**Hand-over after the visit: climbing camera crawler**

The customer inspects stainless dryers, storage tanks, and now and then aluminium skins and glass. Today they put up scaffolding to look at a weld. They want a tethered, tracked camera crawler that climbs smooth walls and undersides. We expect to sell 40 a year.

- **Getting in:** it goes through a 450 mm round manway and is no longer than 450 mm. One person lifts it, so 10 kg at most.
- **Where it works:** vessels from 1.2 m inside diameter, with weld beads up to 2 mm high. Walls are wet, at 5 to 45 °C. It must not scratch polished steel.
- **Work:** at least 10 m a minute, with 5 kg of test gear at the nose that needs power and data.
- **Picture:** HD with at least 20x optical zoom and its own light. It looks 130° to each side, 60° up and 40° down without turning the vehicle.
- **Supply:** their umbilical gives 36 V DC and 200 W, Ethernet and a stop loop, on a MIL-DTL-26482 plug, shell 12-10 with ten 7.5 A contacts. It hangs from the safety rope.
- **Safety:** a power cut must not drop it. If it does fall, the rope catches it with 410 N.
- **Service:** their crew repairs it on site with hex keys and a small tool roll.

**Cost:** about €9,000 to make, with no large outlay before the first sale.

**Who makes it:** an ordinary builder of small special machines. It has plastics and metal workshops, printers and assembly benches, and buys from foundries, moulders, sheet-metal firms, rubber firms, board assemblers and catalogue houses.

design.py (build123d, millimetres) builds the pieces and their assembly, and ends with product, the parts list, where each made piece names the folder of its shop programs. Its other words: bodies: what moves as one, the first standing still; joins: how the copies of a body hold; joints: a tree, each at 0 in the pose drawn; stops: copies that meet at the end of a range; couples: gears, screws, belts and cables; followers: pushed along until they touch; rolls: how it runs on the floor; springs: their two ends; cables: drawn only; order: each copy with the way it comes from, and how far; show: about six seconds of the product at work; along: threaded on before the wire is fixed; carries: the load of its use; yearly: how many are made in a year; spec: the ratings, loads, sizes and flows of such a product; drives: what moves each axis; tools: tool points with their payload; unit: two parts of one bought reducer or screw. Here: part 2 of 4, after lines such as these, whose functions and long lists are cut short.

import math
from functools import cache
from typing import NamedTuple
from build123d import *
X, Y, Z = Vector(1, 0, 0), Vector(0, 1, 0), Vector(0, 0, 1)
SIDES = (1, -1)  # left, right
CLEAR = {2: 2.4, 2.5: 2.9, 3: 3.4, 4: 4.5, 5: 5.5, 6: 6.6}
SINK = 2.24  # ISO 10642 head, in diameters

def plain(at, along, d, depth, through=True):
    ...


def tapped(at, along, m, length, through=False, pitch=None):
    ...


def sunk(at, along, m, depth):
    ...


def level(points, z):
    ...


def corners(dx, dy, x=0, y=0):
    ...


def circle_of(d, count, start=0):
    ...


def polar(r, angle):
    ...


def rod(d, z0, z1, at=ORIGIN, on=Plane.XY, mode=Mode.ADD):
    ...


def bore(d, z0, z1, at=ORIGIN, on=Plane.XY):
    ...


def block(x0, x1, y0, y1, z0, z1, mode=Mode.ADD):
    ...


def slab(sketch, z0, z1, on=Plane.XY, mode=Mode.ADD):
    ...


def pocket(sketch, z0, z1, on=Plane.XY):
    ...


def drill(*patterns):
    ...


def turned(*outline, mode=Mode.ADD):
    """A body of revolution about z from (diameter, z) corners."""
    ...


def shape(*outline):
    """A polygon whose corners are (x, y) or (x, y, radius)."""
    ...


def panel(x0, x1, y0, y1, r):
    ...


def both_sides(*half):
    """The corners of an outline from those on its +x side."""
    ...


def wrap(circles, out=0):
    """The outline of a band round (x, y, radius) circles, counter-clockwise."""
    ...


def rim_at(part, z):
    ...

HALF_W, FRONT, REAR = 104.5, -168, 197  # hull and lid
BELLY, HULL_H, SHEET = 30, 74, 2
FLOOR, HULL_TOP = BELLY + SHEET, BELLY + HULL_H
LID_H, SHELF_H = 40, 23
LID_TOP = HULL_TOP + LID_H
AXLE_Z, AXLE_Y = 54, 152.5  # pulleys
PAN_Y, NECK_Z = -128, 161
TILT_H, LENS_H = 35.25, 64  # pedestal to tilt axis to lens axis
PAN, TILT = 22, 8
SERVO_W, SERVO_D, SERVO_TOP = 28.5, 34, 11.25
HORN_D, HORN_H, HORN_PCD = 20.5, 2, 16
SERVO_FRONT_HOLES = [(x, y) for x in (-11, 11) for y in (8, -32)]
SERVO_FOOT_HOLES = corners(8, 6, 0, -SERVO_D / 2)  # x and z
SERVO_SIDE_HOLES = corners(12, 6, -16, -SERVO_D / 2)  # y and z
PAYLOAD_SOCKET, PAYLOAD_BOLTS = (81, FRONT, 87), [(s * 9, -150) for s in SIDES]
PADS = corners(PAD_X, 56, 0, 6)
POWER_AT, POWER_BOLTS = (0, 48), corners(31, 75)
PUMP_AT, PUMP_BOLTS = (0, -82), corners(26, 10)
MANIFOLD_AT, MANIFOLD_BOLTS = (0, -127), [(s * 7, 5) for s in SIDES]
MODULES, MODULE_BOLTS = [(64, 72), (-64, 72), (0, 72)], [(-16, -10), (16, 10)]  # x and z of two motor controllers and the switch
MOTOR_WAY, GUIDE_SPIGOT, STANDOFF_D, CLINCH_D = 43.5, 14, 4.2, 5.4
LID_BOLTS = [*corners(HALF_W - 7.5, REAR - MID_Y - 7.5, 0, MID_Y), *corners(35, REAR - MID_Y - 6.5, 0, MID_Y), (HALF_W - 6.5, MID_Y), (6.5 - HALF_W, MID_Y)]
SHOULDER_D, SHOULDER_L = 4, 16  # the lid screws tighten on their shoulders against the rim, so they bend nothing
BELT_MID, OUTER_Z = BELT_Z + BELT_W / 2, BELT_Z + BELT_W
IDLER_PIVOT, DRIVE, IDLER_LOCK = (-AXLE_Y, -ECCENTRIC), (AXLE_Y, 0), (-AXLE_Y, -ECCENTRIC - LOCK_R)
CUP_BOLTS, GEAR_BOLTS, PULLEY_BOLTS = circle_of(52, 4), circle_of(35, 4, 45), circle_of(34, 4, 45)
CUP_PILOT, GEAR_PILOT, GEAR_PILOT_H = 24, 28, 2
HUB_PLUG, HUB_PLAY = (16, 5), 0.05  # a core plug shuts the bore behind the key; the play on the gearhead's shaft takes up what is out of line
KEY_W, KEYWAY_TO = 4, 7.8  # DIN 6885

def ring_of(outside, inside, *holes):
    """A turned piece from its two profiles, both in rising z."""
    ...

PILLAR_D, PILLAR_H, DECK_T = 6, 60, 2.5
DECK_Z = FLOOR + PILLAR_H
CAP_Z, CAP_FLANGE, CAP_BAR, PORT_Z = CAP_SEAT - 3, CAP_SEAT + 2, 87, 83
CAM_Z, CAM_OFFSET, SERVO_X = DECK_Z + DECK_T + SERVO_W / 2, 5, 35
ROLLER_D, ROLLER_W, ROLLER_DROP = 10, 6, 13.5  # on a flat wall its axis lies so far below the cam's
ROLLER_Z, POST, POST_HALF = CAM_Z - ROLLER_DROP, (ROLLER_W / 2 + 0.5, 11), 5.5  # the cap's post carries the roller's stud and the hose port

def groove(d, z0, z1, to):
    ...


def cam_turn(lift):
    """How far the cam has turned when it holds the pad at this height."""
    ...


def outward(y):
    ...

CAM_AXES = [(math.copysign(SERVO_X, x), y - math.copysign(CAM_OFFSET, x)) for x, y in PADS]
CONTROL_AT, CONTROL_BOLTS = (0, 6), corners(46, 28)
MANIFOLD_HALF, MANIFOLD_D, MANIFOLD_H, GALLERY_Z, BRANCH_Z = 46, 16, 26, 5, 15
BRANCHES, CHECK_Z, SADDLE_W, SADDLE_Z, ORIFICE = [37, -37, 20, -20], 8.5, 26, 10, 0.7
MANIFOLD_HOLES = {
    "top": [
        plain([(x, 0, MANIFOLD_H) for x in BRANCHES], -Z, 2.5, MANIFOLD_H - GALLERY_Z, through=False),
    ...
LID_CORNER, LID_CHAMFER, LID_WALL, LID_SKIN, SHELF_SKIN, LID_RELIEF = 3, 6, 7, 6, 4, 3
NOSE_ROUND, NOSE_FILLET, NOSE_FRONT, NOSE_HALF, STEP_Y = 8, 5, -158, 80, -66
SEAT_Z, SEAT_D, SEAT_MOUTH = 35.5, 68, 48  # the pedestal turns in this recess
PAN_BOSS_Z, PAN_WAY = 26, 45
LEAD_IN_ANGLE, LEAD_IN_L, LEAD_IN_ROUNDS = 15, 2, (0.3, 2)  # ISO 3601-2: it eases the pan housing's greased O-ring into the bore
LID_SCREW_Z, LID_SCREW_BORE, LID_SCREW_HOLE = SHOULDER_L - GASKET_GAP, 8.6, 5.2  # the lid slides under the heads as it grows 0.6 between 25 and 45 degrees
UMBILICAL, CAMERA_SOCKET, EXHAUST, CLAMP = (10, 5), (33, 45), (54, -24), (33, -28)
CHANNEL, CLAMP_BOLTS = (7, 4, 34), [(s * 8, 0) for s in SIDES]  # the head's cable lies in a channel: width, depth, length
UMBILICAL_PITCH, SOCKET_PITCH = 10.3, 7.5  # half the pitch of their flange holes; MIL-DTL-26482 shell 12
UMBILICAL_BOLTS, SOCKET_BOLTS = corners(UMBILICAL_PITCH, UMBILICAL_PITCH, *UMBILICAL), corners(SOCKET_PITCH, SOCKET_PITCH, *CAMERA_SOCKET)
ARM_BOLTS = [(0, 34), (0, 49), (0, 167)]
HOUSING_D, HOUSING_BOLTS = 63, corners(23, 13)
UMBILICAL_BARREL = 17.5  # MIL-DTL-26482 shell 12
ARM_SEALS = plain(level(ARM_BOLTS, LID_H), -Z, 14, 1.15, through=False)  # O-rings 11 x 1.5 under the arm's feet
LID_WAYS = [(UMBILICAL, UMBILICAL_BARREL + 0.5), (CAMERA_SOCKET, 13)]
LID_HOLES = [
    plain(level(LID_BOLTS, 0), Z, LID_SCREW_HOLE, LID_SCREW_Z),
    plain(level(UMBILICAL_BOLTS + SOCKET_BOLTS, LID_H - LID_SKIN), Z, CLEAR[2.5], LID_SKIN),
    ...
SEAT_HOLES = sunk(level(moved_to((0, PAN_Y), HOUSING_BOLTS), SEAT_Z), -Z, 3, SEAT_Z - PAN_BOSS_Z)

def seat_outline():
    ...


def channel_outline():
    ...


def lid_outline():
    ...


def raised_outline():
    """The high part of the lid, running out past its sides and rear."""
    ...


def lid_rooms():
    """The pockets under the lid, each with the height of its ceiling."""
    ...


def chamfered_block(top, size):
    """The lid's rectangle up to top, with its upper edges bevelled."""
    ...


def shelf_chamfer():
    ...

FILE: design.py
def raised_deck():
    with BuildPart(mode=Mode.PRIVATE) as p:
        block(-HALF_W - 20, HALF_W + 20, FRONT - 20, REAR + 20, 0, SHELF_H)
        slab(raised_outline(), SHELF_H, LID_H)
        for z, r in ((LID_H, NOSE_ROUND), (SHELF_H, NOSE_FILLET)):
            fillet([e for e in rim_at(p, z) if FRONT < e.center().Y < STEP_Y + 1 and abs(e.center().X) < HALF_W + 19], r)
    return p.part


def pan_way_section():
    """Half the pan housing's bore as (radius, z), with the lead-in at its lower mouth."""
    r, z = PAN_WAY / 2, PAN_BOSS_Z
    mouth = r + LEAD_IN_L * math.tan(math.radians(LEAD_IN_ANGLE))
    return shape((0, z - 1), (mouth + 0.5, z - 1), (mouth + 0.5, z), (mouth, z, LEAD_IN_ROUNDS[0]), (r, z + LEAD_IN_L, LEAD_IN_ROUNDS[1]), (r, SEAT_Z), (0, SEAT_Z))


def make_lid():
    with BuildPart() as p:
        slab(lid_outline(), 0, LID_H)
        add(chamfered_block(LID_H, LID_CHAMFER), mode=Mode.INTERSECT)
        add(raised_deck(), mode=Mode.INTERSECT)
        add(shelf_chamfer(), mode=Mode.SUBTRACT)
        for room, ceiling in lid_rooms():
            pocket(room, 0, ceiling)
        pocket(seat_outline(), SEAT_Z, LID_H)
        pocket(channel_outline(), LID_H - CHANNEL[1], LID_H)
        revolve(Plane.XZ.offset(-PAN_Y) * pan_way_section(), Axis((0, PAN_Y, 0), Z), mode=Mode.SUBTRACT)
        bore(LID_SCREW_BORE, LID_SCREW_Z, LID_H, LID_BOLTS)
        drill(*LID_HOLES, SEAT_HOLES, ARM_SEALS)
    return p.part


CLAMP_T, CLAMP_NOTCH = 4, (7, 1.6)  # it squeezes the cable by a tenth
CLAMP_HOLES = sunk(level(CLAMP_BOLTS, CLAMP_T), -Z, 2.5, CLAMP_T)


def clamp_outline():
    return panel(-12, 12, -5, 5, 4)


def make_cable_clamp():
    with BuildPart() as p:
        slab(clamp_outline(), 0, CLAMP_T)
        block(-CLAMP_NOTCH[0] / 2, CLAMP_NOTCH[0] / 2, -5, 5, 0, CLAMP_NOTCH[1], Mode.SUBTRACT)
        drill(CLAMP_HOLES)
    return p.part


CONNECTOR_T = 4
CONNECTOR_HOLES = tapped(level(UMBILICAL_BOLTS + SOCKET_BOLTS, CONNECTOR_T), -Z, 2.5, CONNECTOR_T, through=True)


def connector_outline():
    with BuildSketch() as s:
        add(shape((-14, -12, 4), (27, -12, 4), (27, 28, 4), (47, 28, 4), (47, 56.5, 4), (10, 56.5, 4), (10, 181, 4), (-10, 181, 4), (-10, 60), (-14, 56)))
        for at, d in [*LID_WAYS, *[(at, CLEAR[6]) for at in ARM_BOLTS]]:
            with Locations(at):
                Circle(d / 2, mode=Mode.SUBTRACT)
    return s.sketch


def make_connector_plate():
    """Under the lid; it takes the screws of both sockets and spreads the tether's pull."""
    with BuildPart() as p:
        slab(connector_outline(), 0, CONNECTOR_T)
        drill(CONNECTOR_HOLES)
    return p.part


# ---- Tether arm; z = 0 is the lid's top, and the outlines are (y, z, corner radius) ----
ARM_HALF, ARM_ROUND, ARM_NOSE, ARM_POST = 17, 2, -32, 25
ARM_SIDE = [
    (ARM_POST, -5), (62, -5), (62, 129, 4.5), (154, 18, 10), (154, -5), (181, -5), (181, 14, 5), (199, 21, 9), (199, 36, 9), (144, 66, 40),
    (68, 155, 20), (46, 164, 20), (-4, 166, 8), (-9, 170, 4), (-14.5, 170, 2.5), (-14.5, 141, 4.5), (-25, 141, 4.5), (-25, 170, 2.5),
    (ARM_NOSE, 170, 2.5), (ARM_NOSE, 137, 8), (ARM_POST, 134, 14),
]
ARM_PLAN = [(ARM_HALF, -40), (ARM_HALF, -9, 4), (13.5, -2, 8), (ARM_HALF, 49, 20), (ARM_HALF, 210)]  # x and y: a waist behind the nose
ARM_SLOT, ARM_EYE = [(88, 115, 7.5), (155, 35, 8.5)], (187.5, 29, 6)
SCOOP_W, SCOOP_R, SCOOP = 27, 10, [(0, 122), (0, 20), (22, 20), (42, 122, 13)]  # the umbilical lies in it
ARM_PIN_Z = 159
INSERT_D, INSERT_L = 10, 14
ARM_HOLES = [tapped(level(ARM_BOLTS, 0), Z, INSERT_D, INSERT_L + 2.5)]
ARM_PIN_HOLES = [sunk([(0, ARM_NOSE, ARM_PIN_Z)], Y, 5, 7), tapped([(0, -14.5, ARM_PIN_Z)], Y, 5, 14)]


def arm_outline():
    with BuildSketch() as s:
        add(shape(*ARM_SIDE))
        add(wrap(ARM_SLOT), mode=Mode.SUBTRACT)
        with Locations(ARM_EYE[:2]):
            Circle(ARM_EYE[2], mode=Mode.SUBTRACT)
    return s.sketch


def arm_scoop():
    with BuildPart(mode=Mode.PRIVATE) as p:
        slab(shape(*SCOOP), -SCOOP_W / 2, SCOOP_W / 2, Plane.YZ)
        fillet([e for e in p.edges() if abs(abs(e.center().X) - SCOOP_W / 2) < 0.01 and e.center().Y > 1 and e.center().Z > 21], SCOOP_R)
    return p.part


def arm_blank():
    """The arm with its flanks' edges rounded, before the scoop and the holes."""
    with BuildPart(mode=Mode.PRIVATE) as p:
        slab(arm_outline(), -ARM_HALF - 1, ARM_HALF + 1, Plane.YZ)
        slab(shape(*both_sides(*ARM_PLAN)), -10, 180, mode=Mode.INTERSECT)
        side = shape(*ARM_SIDE).wire()
        fillet([e for e in p.edges() if abs((m := e @ 0.5).X) > 13 and m.Z > -4.9 and side.distance_to((m.Y, m.Z, 0)) < 0.01], ARM_ROUND)
        split(bisect_by=Plane.XY)
    return p.part


def make_tether_arm():
    with BuildPart() as p:
        add(arm_blank())
        add(arm_scoop(), mode=Mode.SUBTRACT)
        drill(*ARM_HOLES, *ARM_PIN_HOLES)
    return p.part


# ---- Pan axis; z = 0 is the top of the pedestal, where the tilt servo stands ----
PAN_RANGE, TILT_RANGE = 150, (-50, 70)  # further up, the head's tail meets the lid
PEDESTAL_H, PEDESTAL_FLAT, PEDESTAL_T = 21, -28, 3
PEDESTAL_OUTSIDE = [(65, -PEDESTAL_H), (66, 0.5 - PEDESTAL_H), (66, 3 - PEDESTAL_H), (53, -0.5), (52, 0)]
PEDESTAL_BORE = [(48, -PEDESTAL_H), (47, 0.5 - PEDESTAL_H), (47, -PEDESTAL_T), (12, -PEDESTAL_T), (12, 0)]
TABLE_BOLTS, SHAFT_BOLTS = [(-z - SERVO_D / 2, x) for x, z in SERVO_FOOT_HOLES], corners(7, 18)
PEDESTAL_HOLES = [plain(level(TABLE_BOLTS, 0), -Z, CLEAR[2.5], PEDESTAL_T), sunk(level(SHAFT_BOLTS, 0), -Z, 3, PEDESTAL_T)]


def make_pedestal():
    with BuildPart() as p:
        turned(*PEDESTAL_OUTSIDE, *reversed(PEDESTAL_BORE))
        block(-40, 40, -40, PEDESTAL_FLAT, -PEDESTAL_H, 0, Mode.SUBTRACT)
        drill(*PEDESTAL_HOLES)
    return p.part


# Shaft, housing
SHAFT_FLANGE, PAN_RINGS, SHAFT_END, SLOT_H, DRIVE_SLOT = -9, (-30, -16), -34, 6, (20.6, 5)
SHAFT_OUTSIDE = [(24, SHAFT_END), (25.01, SHAFT_END + 0.5), (25.01, PAN_RINGS[1]), (28, PAN_RINGS[1]), (28, SHAFT_FLANGE), (46.95, SHAFT_FLANGE), (46.95, -PEDESTAL_T - 0.5), (46, -PEDESTAL_T)]
SHAFT_BORE = [(0, SHAFT_END), (0, -25), (18, -25), (18, -6), (26, -6), (26, -PEDESTAL_T)]
SHAFT_GROOVES = [(23.9, PAN_RINGS[0] - 1.3, PAN_RINGS[0]), (25.7, -13.5, -11.5)]  # DIN 471 circlip; O-ring 25 x 1.5
SHAFT_HOLES = tapped(level(SHAFT_BOLTS, -PEDESTAL_T), -Z, 3, -PEDESTAL_T - SHAFT_FLANGE, through=True)
STOP_R, STOP_W, STOP_FLOOR = 18.3, 3.6, -12.5
STOP_PIN_HOLE = plain([(0, -STOP_R, -PEDESTAL_T)], -Z, 2.98, -PEDESTAL_T - SHAFT_FLANGE)
HOUSING_TOP, HOUSING_FOOT, HOUSING_FLAT = -9.5, -38.5, -22.5
HOUSING_FLANGE = HULL_TOP + PAN_BOSS_Z - NECK_Z
HOUSING_OUTSIDE = [(HOUSING_D, HOUSING_FOOT), (HOUSING_D, HOUSING_FLANGE), (PAN_WAY - 0.1, HOUSING_FLANGE), (PAN_WAY - 0.1, HOUSING_TOP - 0.5), (PAN_WAY - 1, HOUSING_TOP)]
HOUSING_BORE = [(38, HOUSING_FOOT), (36.98, HOUSING_FOOT + 0.5), (36.98, PAN_RINGS[1]), (34, PAN_RINGS[1]), (34, -15), (28.2, -15), (28.2, HOUSING_TOP - 0.6), (29, HOUSING_TOP)]  # two 6805
PAN_SPACER = tuple([(d, HOUSING_FOOT), (d, PAN_RINGS[0])] for d in (36.9, 34.4))  # the mount holds it against the outer rings; the shaft's circlip turns inside it
HOUSING_SEAL = (42.5, -27.5, -25.5)  # O-ring 42 x 1.5, against the lid
MOUNT_T, MOUNT_BOLTS = 3, [(25.5, 0), (-25.5, 0)]
HOUSING_HOLES = tapped(level(HOUSING_BOLTS + MOUNT_BOLTS, HOUSING_FOOT), Z, 3, HOUSING_FLANGE - HOUSING_FOOT, through=True)
SCREW_SEAL = (5.5, 0.8)  # the seat of an O-ring 3 x 1 round a screw that comes in from the wet
HOUSING_SEATS = plain(level(HOUSING_BOLTS, HOUSING_FLANGE), -Z, *SCREW_SEAL, through=False)
PAN_SERVO_Z, PAN_SERVO_BOLTS = HOUSING_FOOT - MOUNT_T, [(-x, -y) for x, y in SERVO_FRONT_HOLES]
COUPLER_T, COUPLER_H, COUPLER_BOLTS = 3, 11, circle_of(HORN_PCD, 4, 45)
TONGUE_PLAY = (0.6, 0.06)  # along and across the slot; on flats 15 long it lets the head turn 0.23 degrees each way
COUPLER_HOLES = [plain(level(COUPLER_BOLTS, COUPLER_T), -Z, CLEAR[2], COUPLER_T)]


def drive_slot(less=(0, 0)):
    with BuildSketch() as s:
        SlotOverall(DRIVE_SLOT[0] - less[0], DRIVE_SLOT[1] - less[1])
    return s.sketch


def make_pan_shaft():
    with BuildPart() as p:
        turned(*SHAFT_OUTSIDE, *reversed(SHAFT_BORE))
        for sizes in SHAFT_GROOVES:
            groove(*sizes, 30)
        pocket(drive_slot(), SHAFT_END, SHAFT_END + SLOT_H)
        drill(SHAFT_HOLES, STOP_PIN_HOLE)
    return p.part


def stop_groove():
    with BuildSketch() as s:
        SlotArc(CenterArc((0, 0), STOP_R, -92 - PAN_RANGE, 2 * PAN_RANGE + 4, mode=Mode.PRIVATE), STOP_W)
    return s.sketch


def make_pan_housing():
    with BuildPart() as p:
        turned(*HOUSING_OUTSIDE, *reversed(HOUSING_BORE))
        groove(*HOUSING_SEAL, 50)
        block(-40, 40, -40, HOUSING_FLAT, HOUSING_FOOT, HOUSING_FLANGE, Mode.SUBTRACT)
        pocket(stop_groove(), STOP_FLOOR, HOUSING_TOP)
        drill(HOUSING_HOLES, HOUSING_SEATS)
    return p.part


def make_pan_spacer():
    return ring_of(*PAN_SPACER)


def make_pan_coupler():
    """Its tongue turns the shaft and keeps side loads off the servo."""
    with BuildPart() as p:
        rod(HORN_D, 0, COUPLER_T)
        slab(drive_slot(TONGUE_PLAY), COUPLER_T, COUPLER_H)
        drill(*COUPLER_HOLES)
    return p.part


def mount_outline():
    with BuildSketch() as s:
        add(shape(*both_sides((30.5, -16, 5), (30.5, 8, 8), (17, 35.5, 3))))
        Circle(HORN_D / 2 + 0.25, mode=Mode.SUBTRACT)
        with Locations(*MOUNT_BOLTS):
            Circle(CLEAR[3] / 2, mode=Mode.SUBTRACT)
    return s.sketch


MOUNT_HOLES = plain(level(PAN_SERVO_BOLTS, MOUNT_T), -Z, CLEAR[2.5], MOUNT_T)


def make_pan_mount():
    with BuildPart() as p:
        slab(mount_outline(), 0, MOUNT_T)
        drill(MOUNT_HOLES)
    return p.part


# ---- Yoke; the origin is on the tilt axis ----
YOKE_IN, YOKE_T, YOKE_BASE, HEAD_HALF_H = SERVO_D / 2 + HORN_H, 4, 24.5, 35.5
YOKE_TOP = LENS_H - HEAD_HALF_H
YOKE_BOLTS = corners(11.5, 13, 0, 4)
HORN_BOLTS = circle_of(HORN_PCD, 4)[:3]
YOKE_HOLES = [plain(level(YOKE_BOLTS, YOKE_BASE), Z, CLEAR[3], YOKE_TOP - YOKE_BASE)]
CHEEK_HOLES = {s: plain([(s * (YOKE_IN + YOKE_T), y, z) for y, z in HORN_BOLTS], -s * X, CLEAR[2], YOKE_T) for s in SIDES}


def yoke_base():
    return panel(-26, 26, -16, 24, 6)


def yoke_cheek():
    with BuildSketch() as s:
        add(wrap([(-7.5, 0, 4), (7.5, 0, 4), (17, YOKE_BASE, 2), (-9.5, YOKE_BASE, 2)]))
        add(shape((-20, YOKE_BASE), (30, YOKE_BASE), (30, 40), (-20, 40)), mode=Mode.SUBTRACT)
    return s.sketch


def make_yoke():
    with BuildPart() as p:
        slab(yoke_base(), YOKE_BASE, YOKE_TOP)
        for x in (YOKE_IN, -YOKE_IN - YOKE_T):
            slab(yoke_cheek(), x, x + YOKE_T, Plane.YZ)
        drill(*YOKE_HOLES, *CHEEK_HOLES.values())
    return p.part


# ---- Camera head: z runs forward along the lens, y up; z = 0 is the shell's front ----
SHELL_Y, SHELL_L, FACE_T, CAP_L, CAP_ROUND = -45, 91, 10, 23, 12
HEAD_HALF_W, TUBE_HALF, TUBE_R = 62, 40, 21
ROOM_HALF, ROOM_H, ROOM_R = 37, 33, 18.5
WING_L, WING_R = 22, 65  # the wings end in a 45 degree cone
FIN_PITCH, FIN_W, FIN_START = 7.2, 4, -16
FIN_RUN_OUT = 3.5  # the outermost slots open through the wing's slope, where a wall would end in a feather edge
FIN_SLOTS = {  # by the x of their floors: the y of their middles, and their width
    48: ([FIN_PITCH * (k - 2.5) for k in range(6)], FIN_W),
    43: ([s * (3.5 * FIN_PITCH + FIN_RUN_OUT / 2) for s in SIDES], FIN_W + FIN_RUN_OUT),
}
LAMP_X, LAMP_Y, LAMP_D = 46.3, 12.3, 21
LAMP_SEAT, LAMP_FLANGE = 5, 22.8
HEAD_GASKET_T, FACE_GAP = 1.5, 1  # a bonded seal on each screw stops the face plate
FACE_BOLTS, FACE_BOLT_Z = [(s * 55.5, 0) for s in SIDES], -10
WING_ROOM = (45, 6.5, 34)  # it takes the lamps' wires and leaves metal behind every emitter: half its width and height, and its depth
LAMP_PAD_T, LAMP_GAP = 0.75, 0.5  # the optics' legs press each lamp board on its pad, and squeeze that by a third
CAP_BOLT_Z, CAP_BOLT_Y = -84, 11
ELBOW_AT, LEAD_AT = (-15, -56), (-60, -62)  # on the lower left round of the shell: angle and z
ELBOW_BOLT = 9  # a screw lies so far before and behind the cable


def on_round(angle, z, out=0):
    x, y = polar(TUBE_R + out, angle)
    return (TUBE_HALF - TUBE_R + x, TUBE_R - HEAD_HALF_H + y, z)


HEAD_BOLTS = [(x, SHELL_Y - y) for x, y in YOKE_BOLTS]  # x and z
FACE_BOLT_HOLES = plain(level(FACE_BOLTS, 0), -Z, CLEAR[3], -FACE_BOLT_Z)
FLOOR_HOLES = plain([(x, -HEAD_HALF_H, z) for x, z in HEAD_BOLTS], Y, CLEAR[3], HEAD_HALF_H - ROOM_H + 1)
LEAD_HOLE = plain([on_round(*LEAD_AT)], -Vector(polar(1, LEAD_AT[0])), 4.5, 4)
SIDE_HOLES = {s: [sunk([(s * TUBE_HALF, y, CAP_BOLT_Z) for y in (-CAP_BOLT_Y, CAP_BOLT_Y)], -s * X, 2.5, TUBE_HALF - ROOM_HALF)] for s in SIDES}
ELBOW_HOLE = plain([on_round(*ELBOW_AT)], -Vector(polar(1, ELBOW_AT[0])), 8, 4)
ELBOW_THREADS = tapped([on_round(ELBOW_AT[0], ELBOW_AT[1] + s * ELBOW_BOLT) for s in SIDES], ELBOW_HOLE.along, 2, 3.2, through=True)


def face_outline():
    return shape(*both_sides((28, -HEAD_HALF_H, 30), (HEAD_HALF_W, -20, 14), (HEAD_HALF_W, 20, 14), (28, HEAD_HALF_H, 30)))


def tube_outline():
    return panel(-TUBE_HALF, TUBE_HALF, -HEAD_HALF_H, HEAD_HALF_H, TUBE_R)


def room_outline(less=0):
    return panel(less - ROOM_HALF, ROOM_HALF - less, less - ROOM_H, ROOM_H - less, ROOM_R - less)


def wing_room():
    return panel(-WING_ROOM[0], WING_ROOM[0], -WING_ROOM[1], WING_ROOM[1], 5.5)


def fin_slots(middles, width):
    with BuildSketch() as s:
        for y in middles:
            add(panel(y - width / 2, y + width / 2, -60, FIN_START, 1.6))
    return s.sketch


def shell_blank():
    with BuildPart(mode=Mode.PRIVATE) as p:
        slab(face_outline(), -SHELL_L, 0)
        turned((0, 0), (2 * WING_R, 0), (2 * WING_R, -WING_L), (2 * WING_R - 70, -WING_L - 35), (0, -WING_L - 35), mode=Mode.INTERSECT)
        slab(tube_outline(), -SHELL_L, 0)
    return p.part


def make_head_shell():
    with BuildPart() as p:
        add(shell_blank())
        pocket(room_outline(), -SHELL_L, 0)
        pocket(wing_room(), -WING_ROOM[2], 0)
        for floor, row in FIN_SLOTS.items():
            pocket(fin_slots(*row), floor, HEAD_HALF_W, Plane.YZ)
            pocket(fin_slots(*row), -HEAD_HALF_W, -floor, Plane.YZ)
        bore(6, -60, FACE_BOLT_Z, FACE_BOLTS)
        drill(FACE_BOLT_HOLES, FLOOR_HOLES, LEAD_HOLE, ELBOW_HOLE, ELBOW_THREADS, *SIDE_HOLES[1], *SIDE_HOLES[-1])
    return p.part


LAMPS = corners(LAMP_X, LAMP_Y)
FACE_CHAMFER, RING_THREAD, SEAL_SEAT, WINDOW_Z, THREAD_END = 1.5, 60, 1.2, 2.4, 5.4
WINDOW_LEDGE = WINDOW_Z - 0.25  # the window floats on its O-ring
FACE_RELIEF = (RING_THREAD + 0.4, THREAD_END - 2, THREAD_END)
FACE_BORE = [(50, 0), (50, SEAL_SEAT), (55.2, SEAL_SEAT), (55.2, WINDOW_LEDGE), (58.2, WINDOW_LEDGE), (58.2, FACE_RELIEF[1]), (RING_THREAD, FACE_RELIEF[1]), (RING_THREAD, FACE_T)]  # M60 x 1
FACE_HOLES = tapped(level(FACE_BOLTS, 0), Z, 3, 7)


def lamp_outline(side, r, boss):
    """A lamp board, or its pocket, which clears the screw between the two optics."""
    with BuildSketch() as s:
        add(wrap([(side * LAMP_X, -LAMP_Y, r), (side * LAMP_X, LAMP_Y, r)]))
        with Locations(*FACE_BOLTS):
            Circle(boss, mode=Mode.SUBTRACT)
        fillet([v for v in s.vertices() if abs(v.Y) < boss], 1.6)
    return s.sketch


def make_face_plate():
    with BuildPart() as p:
        slab(face_outline(), 0, FACE_T)
        chamfer(rim_at(p, FACE_T), FACE_CHAMFER)
        turned((0, 0), *FACE_BORE, (0, FACE_T), mode=Mode.SUBTRACT)
        groove(*FACE_RELIEF, 50)
        for s in SIDES:
            pocket(lamp_outline(s, LAMP_FLANGE / 2, 3.3), 0, LAMP_SEAT)
        bore(LAMP_D, 0, FACE_T, LAMPS)
        drill(FACE_HOLES)
    return p.part


WINDOW_D, WINDOW_T = 58, 2  # it lies on an O-ring 52 x 1.5
RING_OUTSIDE = [(RING_THREAD - 1.2, WINDOW_Z + WINDOW_T), (RING_THREAD, WINDOW_Z + WINDOW_T + 0.6), (RING_THREAD, FACE_T - 1.5), (58.6, FACE_T - 1.5), (58.6, FACE_T), (65, FACE_T), (65, FACE_T + 1.5), (61, FACE_T + 4)]
RING_BORE = [(54, WINDOW_Z + WINDOW_T), (54, FACE_T), (57.5, FACE_T + 4)]


def make_lens_ring():
    with BuildPart() as p:
        turned(*RING_OUTSIDE, *reversed(RING_BORE))
    return p.part


# The rear cap's z = 0 is the shell's rear end.
SPIGOT_L, SPIGOT_PLAY, CAP_FLOOR, CAP_BOSS = 12, 0.1, -20, 4.5
CAP_GROOVE = (0.7, 1.5, 2.9)  # depth, from and to
HEAD_BOARD_BOLTS = corners(19, 17)
CAP_HOLES = {s: tapped([(s * (ROOM_HALF - SPIGOT_PLAY), y, CAP_BOLT_Z + SHELL_L) for y in (-CAP_BOLT_Y, CAP_BOLT_Y)], -s * X, 2.5, 5, through=True) for s in SIDES}
CAP_BOSS_HOLES = tapped(level(HEAD_BOARD_BOLTS, CAP_FLOOR + CAP_BOSS), -Z, 2, 5)


def cap_room():
    return panel(-32, 32, -29.5, 29.5, 15)


def make_rear_cap():
    with BuildPart() as p:
        slab(tube_outline(), -CAP_L, 0)
        fillet(rim_at(p, -CAP_L), CAP_ROUND)
        slab(room_outline(SPIGOT_PLAY), 0, SPIGOT_L)
        pocket(room_outline() - room_outline(SPIGOT_PLAY + CAP_GROOVE[0]), *CAP_GROOVE[1:])
        pocket(cap_room(), CAP_FLOOR, SPIGOT_L)
        rod(5, CAP_FLOOR, CAP_FLOOR + CAP_BOSS, HEAD_BOARD_BOLTS)
        drill(CAP_BOSS_HOLES, *CAP_HOLES.values())
    return p.part


SLED_T, SLED_BOLTS = 5, corners(9, 24, 0, -46)  # x and z in the head
SLED_HOLES = [tapped([(x, -z, SLED_T) for x, z in HEAD_BOLTS], -Z, 3, SLED_T, through=True), sunk([(x, -z, 0) for x, z in SLED_BOLTS], Z, 2, SLED_T)]
SLED_SEATS = plain([(x, -z, 0) for x, z in HEAD_BOLTS], Z, *SCREW_SEAL, through=False)


def sled_outline():
    with BuildSketch() as s:
        add(panel(-16, 16, 16, 76, 3))
    return s.sketch


def make_camera_sled():
    with BuildPart() as p:
        slab(sled_outline(), 0, SLED_T)
        drill(*SLED_HOLES, SLED_SEATS)
    return p.part


def head_gasket_outline():
    with BuildSketch() as s:
        add(face_outline())
        Circle(28, mode=Mode.SUBTRACT)
        with Locations(*[(side * LAMP_X, 0) for side in SIDES]):
            SlotCenterToCenter(2 * LAMP_Y, LAMP_FLANGE, rotation=90, mode=Mode.SUBTRACT)
        with Locations(*FACE_BOLTS):
            Circle(3.2, mode=Mode.SUBTRACT)
    return s.sketch


def make_head_gasket():
    with BuildPart() as p:
        slab(head_gasket_outline(), 0, HEAD_GASKET_T)
    return p.part


# ---- Circuit boards, each about its middle, with the middles of its sockets. All of them ----
BOARD_T, STANDOFF_H = 1.6, 8
POWER_SIZE, CONTROL_SIZE, HEAD_BOARD_SIZE = (72, 160), (102, 74), (60, 44)
POWER_PLUGS = {  # the lid's three leads and the fuses lie behind the deck, open from above
    "supply": (-7, 73), "stop": (-21, 73), "camera": (-20, 62), "payload": (29, 46), "left motor": (27, -6), "right motor": (12, -6), "control": (-20, -22),
}
CONTROL_PLUGS = {
    **{name: (s * 47, y) for s, k in zip(SIDES, (1, 2)) for name, y in ((f"sensor {k}", -19), (f"valve {k}", -10.5), (f"valve {k + 2}", -3), (f"sensor {k + 2}", 5.5))},
    **{f"servo {k + 1}": at for k, at in enumerate([*corners(8, 32), (-24, -32)])},
    "pump": (-47, 14.5), "power": (-28, 21), "network": (-21.5, 32), "right motor": (-34, 32), "left motor": (22.5, 32),
}
HEAD_PLUGS = {"cable": (26.5, 0.3), "left lamp": (26.5, 14), "right lamp": (-26.5, 14), "encoder": (-26.5, -5), "servo": (26.5, -14.5)}
LAMP_PADS, EMITTER_PCD, OPTIC_PEGS = (-8.3, 0), 10.4, circle_of(17, 3, -90)


def under_optics(points):
    """Places under the upper optic, and under the lower, which is turned half round."""
    return [(s * x, s * (LAMP_Y + y)) for s in SIDES for x, y in points]


def bare_board(size, bolts, d):
    with BuildPart() as p:
        slab(panel(-size[0] / 2, size[0] / 2, -size[1] / 2, size[1] / 2, 3), 0, BOARD_T)
        bore(d, 0, BOARD_T, bolts)
    return p.part


def make_power_board():
    return bare_board(POWER_SIZE, POWER_BOLTS, 3.2)


def make_control_board():
    return bare_board(CONTROL_SIZE, CONTROL_BOLTS, 3.2)


def make_head_board():
    return bare_board(HEAD_BOARD_SIZE, HEAD_BOARD_BOLTS, 2.2)


def lamp_board_outline():
    return Pos(-LAMP_X, 0) * lamp_outline(1, LAMP_FLANGE / 2 - 0.15, 3.45)


def make_lamp_board():
    with BuildPart() as p:
        slab(lamp_board_outline(), 0, BOARD_T)
        bore(1.5, 0, BOARD_T, under_optics(OPTIC_PEGS))
    return p.part


def lamp_pad_outline():
    with BuildSketch() as s:
        add(lamp_board_outline())
        add(panel(-20, WING_ROOM[0] - LAMP_X, -WING_ROOM[1], WING_ROOM[1], 5.5), mode=Mode.SUBTRACT)
    return s.sketch


def make_lamp_pad():
    """Soft and insulating, it leads the lamp board's heat into the shell's wing."""
    with BuildPart() as p:
        slab(lamp_pad_outline(), 0, LAMP_PAD_T)
    return p.part


# ---- Standard parts ----
# Every screw in metal is set in medium threadlocker, and the threads of the vacuum path and of the outer skin in sealant.
SCREWS = {  # standard, diameter, length
    "Corner screw": ("ISO10642", 2, 5), "Rim screw": ("ISO10642", 2, 8), "Payload screw": ("ISO7380", 4, 10),
    "Pillar screw": ("ISO7380", 3, 8), "Board screw": ("ISO7380", 3, 6), "Module screw": ("ISO7380", 3, 6), "Pump screw": ("ISO7380", 3, 5),
    "Manifold screw": ("ISO4762", 3, 18), "Frame screw": ("ISO7380", 4, 10), "Plate screw": ("ISO10642", 3, 10), "Axle screw": ("ISO10642", 4, 10),
    "Gearhead screw": ("ISO10642", 4, 12), "Pulley screw": ("ISO4762", 4, 16), "Outer screw": ("ISO10642", 3, 8), "Cover screw": ("ISO10642", 3, 14),
    "Idler screw": ("ISO10642", 4, 12), "Servo screw": ("ISO4762", 2.5, 6), "Horn screw": ("ISO4762", 2, 6), "Cheek screw": ("ISO4762", 2, 8),
    "Housing screw": ("ISO10642", 3, 16), "Mount screw": ("ISO4762", 3, 10), "Pedestal screw": ("ISO10642", 3, 8), "Arm bolt": ("ISO4762", 6, 20),
    "Tether pin": ("ISO10642", 5, 30), "Socket screw": ("ISO7380", 2.5, 12), "Yoke screw": ("ISO4762", 3, 12), "Face screw": ("ISO4762", 3, 16),
    "Sled screw": ("ISO10642", 2, 8), "Cap screw": ("ISO10642", 2.5, 8), "Clamp screw": ("ISO10642", 2.5, 10), "Head board screw": ("ISO4762", 2, 6),
    "Encoder screw": ("ISO4762", 2, 8), "Lock screw": ("ISO7380", 4, 8), "Coupler screw": ("ISO10642", 2, 6), "Block screw": ("ISO7380", 3, 8),
    "Connector screw": ("ISO4762", 2, 5),
}
BEARINGS = {"Hub": (6804, 20, 23.8, 32, 7), "Idler": (6902, 15, 19.2, 28, 7), "Wheel": (688, 8, 10.6, 16, 5), "Cam": (688, 8, 10.6, 16, 5), "Pan": (6805, 25, 28.8, 37, 7)}  # bore, over the inner ring, outside, width
BEARING_GRAMS = {6804: 18, 6902: 16, 688: 3.8, 6805: 22}


def hexagon(af, z0, z1, mode=Mode.ADD):
    slab(shape(*circle_of(af / math.cos(math.radians(30)), 6)), z0, z1, mode=mode)


@cache
def fastener(standard, m, length):
    shank = [(0, -length), (0.78 * m, -length), (m, 0.11 * m - length)]
    cap = {2: 3.8, 2.5: 4.5, 3: 5.5, 4: 7, 5: 8.5, 6: 10}[m]
    head, key = {
        "ISO4762": ([(m, 0), (cap, 0), (cap, 0.9 * m), (0.9 * cap, m)], 0.8 * m),
        "ISO7380": ([(m, 0), (1.9 * m, 0), (1.9 * m, 0.08 * m), (1.72 * m, 0.22 * m), (1.3 * m, 0.43 * m), (0.8 * m, 0.55 * m)], 0.63 * m),
        "ISO10642": ([(m, -0.62 * m), (SINK * m, 0)], 0.63 * m),
    }[standard]
    top = head[-1][1]
    with BuildPart() as p:
        turned(*shank, *head, (0, top))
        hexagon(key, top - 0.44 * m, top, Mode.SUBTRACT)
    return p.part


def screw(name):
    return fastener(*SCREWS[name])


@cache
def tube(inside, outside, z0, z1):
    with BuildPart() as p:
        rod(outside, z0, z1)
        bore(inside, z0, z1)
    return p.part


def inner_ring(name):
    _, d, ring, _, width = BEARINGS[name]
    return tube(d, ring, 0, width)


def outer_ring(name):
    _, _, ring, d, width = BEARINGS[name]
    return tube(ring + 0.1, d, 0, width)


@cache
def o_ring(inside, cord):
    with BuildPart() as p:
        Torus((inside + cord) / 2, cord / 2)
    return p.part


def open_ring(inside, outside, t, gap):
    with BuildPart() as p:
        add(tube(inside, outside, 0, t))
        block(0, outside, -gap / 2, gap / 2, 0, t, Mode.SUBTRACT)
    return p.part


def shaft_circlip():
    """DIN 471 25: its back is 3 wide, its lugs 4.4."""
    d = SHAFT_GROOVES[0][0]
    with BuildPart() as p:
        block(0, d, -6, 6, 0, 1.2)
        rod(d + 8.8, 0, 1.2, mode=Mode.INTERSECT)
        rod(d + 4.6, 0, 1.2, [(-0.7, 0)])
        bore(d, 0, 1.2)
        bore(2, 0, 1.2, [(d / 2 + 1.8, s * 3.3) for s in SIDES])
        block(0, d, -1, 1, 0, 1.2, Mode.SUBTRACT)
    return p.part


def shoulder_screw():
    with BuildPart() as p:
        turned((0, -SHOULDER_L - 7), (2.4, -SHOULDER_L - 7), (3, -SHOULDER_L - 6.7), (3, -SHOULDER_L), (SHOULDER_D, -SHOULDER_L), (SHOULDER_D, 0), (7, 0), (7, 2.7), (6.4, 3), (0, 3))
        hexagon(2, 1.2, 3, Mode.SUBTRACT)
    return p.part


def core_plug():
    d, h = HUB_PLUG
    return ring_of([(d - 1, -h), (d + 0.09, 0.5 - h), (d + 0.09, 0)], [(0, -h), (0, 1 - h), (d - 2, 1 - h), (d - 2, 0)])


def cable_clip():
    """Self-adhesive; the leads run along y."""
    with BuildPart() as p:
        block(-9, 9, -5, 5, 0, 1)
        slab(panel(-8, 8, 0.5, 7.5, 0.5) - panel(-7, 7, 1, 6.5, 0.5), -2.5, 2.5, Plane.XZ)
    return p.part


def nut(af, m, h):
    with BuildPart() as p:
        hexagon(af, 0, h)
        bore(m, 0, h)
    return p.part


def clinch_nut():
    return ring_of([(CLINCH_D, -0.9), (CLINCH_D, 0), (7.9, 0), (7.9, 2)], [(4, -0.9), (4, 2)])


PILLAR_THREADS = [tapped([(0, 0, 0)], Z, 3, 8), tapped([(0, 0, PILLAR_H)], -Z, 3, 8)]


def pillar():
    with BuildPart() as p:
        rod(PILLAR_D, 0, PILLAR_H)
        drill(*PILLAR_THREADS)
    return p.part


def key(width=KEY_W):
    with BuildSketch() as s:
        SlotOverall(18, width, rotation=90)
    with BuildPart() as p:
        slab(Pos(0, 15) * s.sketch, 3.5, 7.5, Plane.YZ)
    return p.part


def cap_seal():
    with BuildPart() as p:
        slab(room_outline(-0.1) - room_outline(SPIGOT_PLAY + CAP_GROOVE[0]), CAP_GROOVE[1] + 0.25, CAP_GROOVE[2] - 0.25)
    return p.part


# ---- Bought units ----
GEAR_D, GEAR_L, MOTOR_END, BRAKE_END = 42, -56, -80, -94  # nothing stands out of the gearhead's diameter, so the unit slides through the hull's wall
MOTOR_SOCKET = (20, MOTOR_END - 5)  # beside the brake: the radius and z of its mouth
GEAR_THREADS = tapped(level(GEAR_BOLTS, 0), -Z, 4, 10)


def gearhead():
    return ring_of([(GEAR_D, GEAR_L), (GEAR_D, -0.5), (41, 0), (GEAR_PILOT - 0.03, 0), (GEAR_PILOT - 0.03, GEAR_PILOT_H - 0.2)], [(8.1, GEAR_L), (8.1, -16), (20, -16), (20, -8), (12.05, -8), (12.05, GEAR_PILOT_H - 0.2)], GEAR_THREADS)

def gearhead_shaft():
    with BuildPart() as p:
        turned((0, GEAR_L + 10.1), (8, GEAR_L + 10.1), (8, -15.95), (19.9, -15.95), (19.9, -8.05), (11.98, -8.05), (11.98, 25.5), (11, 26), (0, 26))
        add(key(KEY_W - 0.02), mode=Mode.SUBTRACT)  # P9
    return p.part


def motor_stator():
    """With the can that covers the rotor, and the socket for phases, Hall sensors and brake."""
    with BuildPart() as p:
        turned(
            (4.05, MOTOR_END), (GEAR_D - 2, MOTOR_END), (GEAR_D, MOTOR_END + 1), (GEAR_D, GEAR_L), (4.05, GEAR_L), (4.05, GEAR_L - 18),
            (32, GEAR_L - 18), (32, GEAR_L - 4), (GEAR_D - 2, GEAR_L - 4), (GEAR_D - 2, MOTOR_END + 2), (4.05, MOTOR_END + 2),
        )
        block(-6, 6, 14.5, MOTOR_SOCKET[0], MOTOR_END - 10, MOTOR_END + 0.5)
    return p.part


def motor_rotor():
    with BuildPart() as p:
        turned(
            (0, MOTOR_END - 8), (4, MOTOR_END - 8), (4, MOTOR_END + 2.1), (39, MOTOR_END + 2.1), (39, GEAR_L - 5), (33, GEAR_L - 5),
            (33, GEAR_L - 18.1), (4, GEAR_L - 18.1), (4, GEAR_L + 0.1), (8, GEAR_L + 0.1), (8, GEAR_L + 10), (0, GEAR_L + 10),
        )
    return p.part


def motor_brake():
    return ring_of([(26, BRAKE_END), (28, BRAKE_END + 1), (28, MOTOR_END)], [(0, BRAKE_END), (0, MOTOR_END - 9), (4.2, MOTOR_END - 9), (4.2, MOTOR_END)])


def roller():
    return tube(6.05, ROLLER_D, -ROLLER_W / 2, ROLLER_W / 2)


def roller_stud():
    with BuildPart() as p:
        half = ROLLER_W / 2 + 0.05
        turned((0, -half - 0.6), (7.5, -half - 0.6), (7.5, -half), (6, -half), (6, half), (7.5, half), (7.5, POST[0]), (5, POST[0]), (5, POST[1]), (0, POST[1]))
        hexagon(2.5, -half - 0.6, 0, Mode.SUBTRACT)
    return p.part


SERVO_THREADS = [
    tapped([(x, -TILT_H, z) for x, z in SERVO_FOOT_HOLES], Y, 2.5, 4.5),
    tapped(level(SERVO_FRONT_HOLES, 0), -Z, 2.5, 4),
    *[tapped([(s * SERVO_W / 2, y, z) for y, z in SERVO_SIDE_HOLES], -s * X, 2.5, 4) for s in SIDES],
]
SERVO_SOCKET = (SERVO_W / 2 - 3, -15, -29.5)
HORN_THREADS = tapped(level(circle_of(HORN_PCD, 8), HORN_H), -Z, 2, 4, through=True)
IDLER_THREADS = tapped(level(circle_of(HORN_PCD, 8), -SERVO_D - HORN_H), Z, 2, 4, through=True)


@cache
def servo_case():
    with BuildPart() as p:
        slab(panel(-SERVO_W / 2, SERVO_W / 2, -TILT_H, SERVO_TOP, 1.5), -SERVO_D, 0)
        for z in (-7.5, -25):  # the seams of its three shells
            pocket(panel(-20, 20, -40, 20, 1) - panel(0.3 - SERVO_W / 2, SERVO_W / 2 - 0.3, 0.3 - TILT_H, SERVO_TOP - 0.3, 1.2), z - 0.15, z + 0.15)
        for x in (SERVO_SOCKET[0], -SERVO_W / 2):  # bus sockets
            block(x, x + 3, -21, -9, -SERVO_D, -26, Mode.SUBTRACT)
        slab(shape(*both_sides((11, -34), (11, -24), (7, -16))), -SERVO_D - 1, -SERVO_D)  # cable cover
        bore(4.5, -SERVO_D - 1, 1.5 - SERVO_D, SERVO_FRONT_HOLES)  # case screws
        rod(3.8, -SERVO_D, 1.5 - SERVO_D, SERVO_FRONT_HOLES)
        bore(8.05, -SERVO_D, 0)
        for z in (-3, -SERVO_D):
            bore(HORN_D + 0.3, z, z + 3)
        drill(*SERVO_THREADS)
    return p.part


@cache
def servo_horn(idler=False):
    """The output; the tilt servo also has an idler disc on its back."""
    back = [(HORN_D, -SERVO_D - HORN_H), (HORN_D, 2 - SERVO_D), (11, 2 - SERVO_D), (11, 2.95 - SERVO_D), (8, 2.95 - SERVO_D)] if idler else [(8, -20)]
    return ring_of([*back, (8, -2.95), (11, -2.95), (11, -2), (HORN_D, -2), (HORN_D, HORN_H)], None, HORN_THREADS, *[IDLER_THREADS] * idler)


def screwed_in(*body, passage=2, af=0, m=5, length=4):
    """A fitting whose thread points to -z."""
    with BuildPart() as p:
        turned((0, -length), (m, -length), (m, 0), *body, (0, body[-1][1]))
        if af:
            hexagon(af, 0, 3)
        bore(passage, -length, body[-1][1] if passage > 1.5 else 2)
    return p.part


BARB_L, VALVE_L, SENSOR_L, BEND_Z, VALVE_PORT = 12, 28, 18, 5, (7, 16)  # the valve's barb: how far out, and how far to its end


def barb():
    return screwed_in((4, 0), (4, 8), (4.8, 8), (3.6, BARB_L), passage=2.5, af=7)


def side_barb(z, end):
    """A hose barb toward -y, open to the fitting's axis."""
    on = Plane((0, 0, z), X, -Y)
    rod(4, 0, end - 4, on=on)
    with Locations(on.offset(end - 4)):
        Cone(2.4, 1.8, 4, align=(Align.CENTER, Align.CENTER, Align.MIN))
    bore(2.5, 0, end, on=on)


def elbow_barb():
    with BuildPart() as p:
        turned((0, -4), (5, -4), (5, 0), (7.5, 0), (7.5, BEND_Z + 3.5), (0, BEND_Z + 3.5))
        side_barb(BEND_Z, BARB_L)
        bore(3, -4, BEND_Z + 2)
    return p.part


def release_valve():
    """As it rests, with the pad's barb open to the branch."""
    with BuildPart() as p:
        turned((0, -4), (5, -4), (5, 0), (8, 0), (8, 2), (12, 2), (12, 12), (14, 12), (14, VALVE_L), (0, VALVE_L))
        side_barb(*VALVE_PORT)
        bore(3, -4, VALVE_PORT[0] + 2)
        bore(2, VALVE_L - 3, VALVE_L)  # vent
    return p.part


def check_valve():
    nose, window = CHECK_Z - MANIFOLD_H + 0.3, BRANCH_Z - MANIFOLD_H
    with BuildPart() as p:
        turned((0, nose), (3.98, nose), (3.98, nose + 3), (2.8, nose + 3), (2.8, -4.5), (5, -4.5), (5, 0), (0, 0))
        hexagon(7, 0, 3)
        bore(1.8, nose + 1, window + 1.2)
        bore(ORIFICE, nose, nose + 1)
        bore(1.5, -2, 2, [(0, window)], Plane.XZ)
    return p.part


def vacuum_sensor():
    return screwed_in((8, 0), (8, 3), (12, 3), (12, SENSOR_L), passage=1.2, af=10)


PUMP_FOOT, PUMP_HALF, PUMP_H = 8, 38, 44
PUMP_PORTS = [(PUMP_HALF, -8, 13), (PUMP_HALF, 4, 8)]  # inlet and outlet
PUMP_THREADS = [tapped(level(PUMP_BOLTS, 0), Z, 3, 5), tapped(PUMP_PORTS, -X, 5, 5)]


def pump():
    with BuildPart() as p:
        block(-32, 32, -15, 15, 0, 5)
        slab(panel(2, PUMP_HALF, -15, 15, 2), 0, PUMP_H)
        rod(29, -PUMP_HALF, 2, [(0, PUMP_H / 2)], Plane.YZ)
        drill(*PUMP_THREADS)
    return p.part


def pump_mount():
    return ring_of([(8, -PUMP_FOOT), (8, 0), (3, 0), (3, 4)], None, tapped([(0, 0, -PUMP_FOOT)], Z, 3, 4))


MODULE_H, MODULE_THREADS = 14, tapped(level(MODULE_BOLTS, 0), Z, 3, 5)
MODULE_ROW = (13, MODULE_H + 5)  # its terminals: y and z


def module(half):
    """A cased electronic unit on an aluminium base."""
    with BuildPart() as p:
        slab(panel(-half, half, -20, 20, 2), 0, MODULE_H)
        block(2 - half, half - 2, MODULE_ROW[0] - 4, MODULE_ROW[0] + 4, MODULE_H, MODULE_ROW[1])
        drill(MODULE_THREADS)
    return p.part


def payload_socket():
    with BuildPart() as p:
        turned((0, -12), (11, -12), (11, 0), (15.5, 0), (15.5, 1.5), (12.5, 2), (12.5, 9), (10.5, 9), (10.5, 4), (9, 4), (9, 2.5), (10, 2.5), (10, 1), (0, 1))
        block(-1, 1, -7, -5, 6, 9, Mode.SUBTRACT)  # keyway
    return p.part


def socket_insert():
    with BuildPart() as p:
        turned((0, 1), (10, 1), (10, 2.5), (9, 2.5), (9, 8), (0, 8))
        bore(0.9, 5, 8, circle_of(6.2, 9) + circle_of(2.2, 3))
    return p.part


def flanged_socket(half, bolts, barrel, below):
    with BuildPart() as p:
        turned((0, -16), (below, -16), (below, 0), *barrel)
        slab(panel(-half, half, -half, half, 3), 1, 3)
        bore(CLEAR[2.5], 0, 3, corners(bolts, bolts))
    return p.part


def socket_gasket(half, bolts, inside):
    """As squeezed from 1.2."""
    with BuildPart() as p:
        slab(panel(-half, half, -half, half, 3), 0, 1)
        bore(inside, 0, 1)
        bore(CLEAR[2.5], 0, 1, corners(bolts, bolts))
    return p.part


def umbilical_socket():
    with BuildPart() as p:
        add(flanged_socket(13.1, UMBILICAL_PITCH, [(UMBILICAL_BARREL, 3), (19.5, 3), (19.5, 16), (16.5, 16), (16.5, 7), (0, 7)], UMBILICAL_BARREL))
        rod(1, 7, 13, circle_of(10, 8) + circle_of(3.4, 2))
        for at in circle_of(19, 3, -60):  # bayonet pins
            rod(2, 0, 1.5, on=Plane((*at, 11), z_dir=(*at, 0)))
    return p.part


def camera_socket():
    return flanged_socket(10, SOCKET_PITCH, [(12.5, 3), (14.5, 3), (14.5, 10), (12, 10), (12, 18), (0, 18)], 12.5)


PLUG_Z, PLUG_L = 30.5, 30


def flutes(d, z0, z1, count):
    """A straight knurl."""
    bore(0.9, z0, z1, circle_of(d + 0.2, count))


def plug_ring():
    with BuildPart() as p:
        add(ring_of([(13, 12), (14.5, 13), (14.5, 16), (13.5, 16.5), (14.5, 17), (14.5, 20), (13, 21)], [(12, 12), (12, 19.2), (8, 19.2), (8, 21)]))
        flutes(14.5, 16.5, 21, 24)
    return p.part


def camera_plug():
    with BuildPart() as p:
        rod(11.5, 18, 19.2)
        rod(8, 19.2, 21)
        slab(panel(-6.5, 6.5, -6.5, 6.5, 3), 21, PLUG_Z + 5.5)
        rod(12.4, 0, PLUG_L - 4, [(0, PLUG_Z)], Plane.XZ)
        for y in (8, 14, 20):  # grip ribs
            rod(13.2, y, y + 4.5, [(0, PLUG_Z)], Plane.XZ)
        rod(11, PLUG_L - 4, PLUG_L, [(0, PLUG_Z)], Plane.XZ)
        for z in (24, 27, 30, 33):
            block(6, 7, -3, 3, z, z + 1.2, Mode.SUBTRACT)
    return p.part


EXHAUST_BEND = -13.5


def exhaust():
    with BuildPart() as p:
        turned((0, EXHAUST_BEND - 3), (6, EXHAUST_BEND - 3), (6, -10.5), (8, -10.5), (8, 0), (9, 0), (9, 4), (11, 4), (11, 8.3), (9.6, 9), (0, 9))
        hexagon(10, 0, 3.3)
        flutes(11, 4, 9, 20)
        bore(2.5, 0, 4, [(0, EXHAUST_BEND)], Plane.XZ)
        bore(3, EXHAUST_BEND - 2, 9)
    return p.part


def exhaust_barb():
    """It plugs on under the nut."""
    with BuildPart() as p:
        rod(8.5, EXHAUST_BEND - 3, -10.5)
        side_barb(EXHAUST_BEND, BARB_L)
        bore(6, EXHAUST_BEND - 3, -10.5)
    return p.part


ELBOW_X, ELBOW_L, ELBOW_SEAT, ELBOW_FLANGE = 5, 15, 2, 4.5


def grommet():
    return ring_of([(4.4, -3), (4.9, -2.5), (4.9, 0), (6.5, 0), (6.5, 1), (4, 2)], [(2.5, -3), (2.5, 2)])


def elbow_connector():
    """A gland that grips the teal cable's sheath and lets its cores through. Its saddle lies on the shell at z = 0; the cable leaves toward -y."""
    ears = [(s * ELBOW_BOLT, 0) for s in SIDES]
    with BuildPart() as p:
        slab(wrap([(*ears[1], 3.2), (0, 0, 6), (*ears[0], 3.2), (0, 0, 6)]), -1, ELBOW_FLANGE)
        turned((0, 0), (11.5, 0), (11.5, 8.5), (9.5, 10), (0, 10))
        rod(9, 0, ELBOW_L, [(0, ELBOW_X)], Plane.XZ)
        bore(2 * TUBE_R, -20, 20, [(0, -TUBE_R)], Plane.YZ)
        rod(7.9, -3.5, 0)  # it lines the hole
        bore(6.4, -3.5, 1)
        bore(9, 1, ELBOW_X + 3)
        bore(6.2, 0, ELBOW_L, [(0, ELBOW_X)], Plane.XZ)
        bore(CLEAR[2], -1, ELBOW_SEAT, ears)
        bore(4.6, ELBOW_SEAT, ELBOW_FLANGE, ears)
    return p.part


BLOCK_END, ENCODER_END, BLOCK_LOW = -89.5, -97.5, SLED_T - ROOM_H
ENCODER_BOLTS = [(-17.5, -17.5), (17.5, 17.5)]
BLOCK_THREADS = [tapped([(x, BLOCK_LOW, z) for x, z in SLED_BOLTS], Y, 2, 5), tapped(level(ENCODER_BOLTS, BLOCK_END), Z, 2, 5)]


def zoom_block():
    with BuildPart() as p:
        slab(panel(-25, 25, BLOCK_LOW, BLOCK_LOW + 60, 6), -78, -6)
        block(-23, 23, -26, 27, BLOCK_END, -78)
        turned((0, -6), (45, -6), (45, 2), (43.5, 2), (43.5, 1.2), (42, 1.2), (42, 0.5), (40.5, 0.5), (40.5, -0.2), (38, -0.2), (38, -1), (34, -1), (34, -2.15), (36, -2.5), (36, -4), (0, -4))
        drill(*BLOCK_THREADS)
    return p.part


def front_lens():
    with BuildPart() as p:
        with BuildSketch(Plane.XZ):
            with BuildLine():
                Polyline((0, 0.5), (0, -4), (18, -4), (18, -2.5))
                TangentArc((0, 0.5), (18, -2.5), tangent=(1, 0))
            make_face()
        revolve(axis=Axis.Z)
    return p.part


def encoder():
    with BuildPart() as p:
        block(-21, 21, -21, 21, ENCODER_END + 4, BLOCK_END)
        block(-14, 14, -14, 14, ENCODER_END, ENCODER_END + 4)
        bore(2.2, ENCODER_END, BLOCK_END, ENCODER_BOLTS)
    return p.part


OPTIC_LEG = 2


def optic():
    """Three collimators in one moulding; its legs stand on the lamp board, and clear silicone seals it into the face plate."""
    seat, front = (z + FACE_GAP - LAMP_GAP - BOARD_T for z in (LAMP_SEAT, FACE_T))
    with BuildPart() as p:
        turned((0, OPTIC_LEG), (LAMP_FLANGE - 0.2, OPTIC_LEG), (LAMP_FLANGE - 0.2, seat), (LAMP_D - 0.1, seat), (LAMP_D - 0.1, front), (0, front))
        rod(2.2, 0, OPTIC_LEG, OPTIC_PEGS)
        rod(1.4, -1.2, 0, OPTIC_PEGS)
        with Locations(*level(circle_of(EMITTER_PCD, 3, 90), front - 1.5)):
            Cone(1.6, 4.2, 1.5, align=(Align.CENTER, Align.CENTER, Align.MIN), mode=Mode.SUBTRACT)
        bore(2.4, front - 0.4, front, circle_of(15, 3, -90))
    return p.part


# ---- Where the pieces stand ----
def seat(at, along):
    """A screw whose head bears at this point and whose shank points this way."""
    return Location(Plane(at, z_dir=-Vector(along)))


def seats(*patterns):
    return [seat(at, h.along) for h in patterns for at in h.at]


def each(frames, places):
    return [frame * place for frame in frames for place in places]


def down(points, z):
    return [seat(at, -Z) for at in level(points, z)]


def up(points, z):
    return [seat(at, Z) for at in level(points, z)]


def tracks(points, z, over=False):
    """These points of a track frame on the left side, then on the right."""
    return [TRACK[s] * Pos(x, s * y, z) * Rot(180 * over, 0, 0) for s in SIDES for x, y in points]


HULL, LID, ROOF = Pos(0, 0, BELLY), Pos(0, 0, HULL_TOP), Pos(0, 0, LID_TOP)
TRACK = {s: Location(Plane((s * HALF_W, 0, AXLE_Z), Y, s * X)) for s in SIDES}
BELTS = [Location(Plane((s * (HALF_W + BELT_MID), 0, AXLE_Z), Y, X)) for s in SIDES]
AXLES, IDLERS = tracks([DRIVE], 0), tracks([(-AXLE_Y, 0)], 0)
MOTORS = [at * Rot(0, 0, turn) for at, turn in zip(AXLES, (0, 180))]
UNITS = [Pos(x, y) * Rot(0, 0, 180 * (x < 0)) for x, y in PADS]
PORTS = [Location(Plane((x + s * POST[1], y, PORT_Z), -s * Z, s * X)) for (x, y), s in zip(PADS, 2 * SIDES)]
ROLLERS = each(UNITS, [Pos(0, 0, ROLLER_Z) * Rot(0, 90, 0)])
PRIMERS = [Location(Plane((x, y, CAM_Z), outward(pad[1]) * s * Z, s * X)) for (x, y), pad, s in zip(CAM_AXES, PADS, 2 * SIDES)]
BLOCKS = [Location(Plane((x + s * HORN_H, y, CAM_Z), s * Y, s * X)) for (x, y), s in zip(CAM_AXES, 2 * SIDES)]
CAMS = each(BLOCKS, [Rot(0, 0, -cam_turn(0))])
MANIFOLD, PUMP = Pos(*MANIFOLD_AT, FLOOR), Pos(*PUMP_AT, FLOOR + PUMP_FOOT)
POWER, CONTROL = Pos(*POWER_AT, BELLY + STANDOFF_H), Pos(*CONTROL_AT, DECK_Z + STANDOFF_H)
WALL = [Location(Plane((x, REAR - SHEET, z), X, -Y)) for x, z in MODULES]
SOCKET = Location(Plane(PAYLOAD_SOCKET, X, -Y))
BASE = Pos(0, PAN_Y, NECK_Z)
NECK = BASE * Rot(0, 0, PAN)
PAN_SERVO, COUPLER = BASE * Pos(0, 0, PAN_SERVO_Z) * Rot(0, 0, 180), NECK * Pos(0, 0, PAN_SERVO_Z + HORN_H)
YOKE = NECK * Pos(0, 0, TILT_H) * Rot(-TILT, 0, 0)
ON_TILT_AXIS = Location(Plane((-SERVO_D / 2, 0, 0), -Y, -X))
TILT_SERVO = NECK * Pos(0, 0, TILT_H) * ON_TILT_AXIS
HEAD = YOKE * Pos(0, SHELL_Y, LENS_H) * Rot(90, 0, 0)
FACE, REAR_CAP = HEAD * Pos(0, 0, FACE_GAP), HEAD * Pos(0, 0, -SHELL_L)
SLED, HEAD_BOARD = HEAD * Pos(0, -ROOM_H, 0) * Rot(-90, 0, 0), REAR_CAP * Pos(0, 0, CAP_FLOOR + CAP_BOSS)
ELBOW = HEAD * Location(Plane(on_round(*ELBOW_AT), -Z, -ELBOW_HOLE.along))
GROMMET = HEAD * Location(Plane(on_round(*LEAD_AT), -Z, -LEAD_HOLE.along))
LAMP_BOARDS = [HEAD * Rot(0, 0, turn) * Pos(LAMP_X, 0, LAMP_GAP) for turn in (0, 180)]
OPTICS = [board * Rot(0, 0, turn) * Pos(0, LAMP_Y, BOARD_T) for board in LAMP_BOARDS for turn in (0, 180)]
PLUG, OUTLET = ROOF * Pos(*CAMERA_SOCKET), ROOF * Pos(*EXHAUST) * Rot(0, 0, 90)
VALVES = [MANIFOLD * Location(Plane(at, -X, -Y)) for at in MANIFOLD_HOLES["front"][0].at]
LANES, LANE_Z, WALL_LANE = (24, 27, 30, 33), DECK_Z - 4.5, (HALF_W - SHEET - 3.5, 62)  # leads run under the deck, and along the left wall
CLIPS = [
    *[Location(Plane((s * sum(LANES) / 4, -30, DECK_Z), X, -Z)) for s in SIDES],
    *[Location(Plane((HALF_W - SHEET, y, WALL_LANE[1]), Z, -X)) for y in (-100, -25, 55)],
]
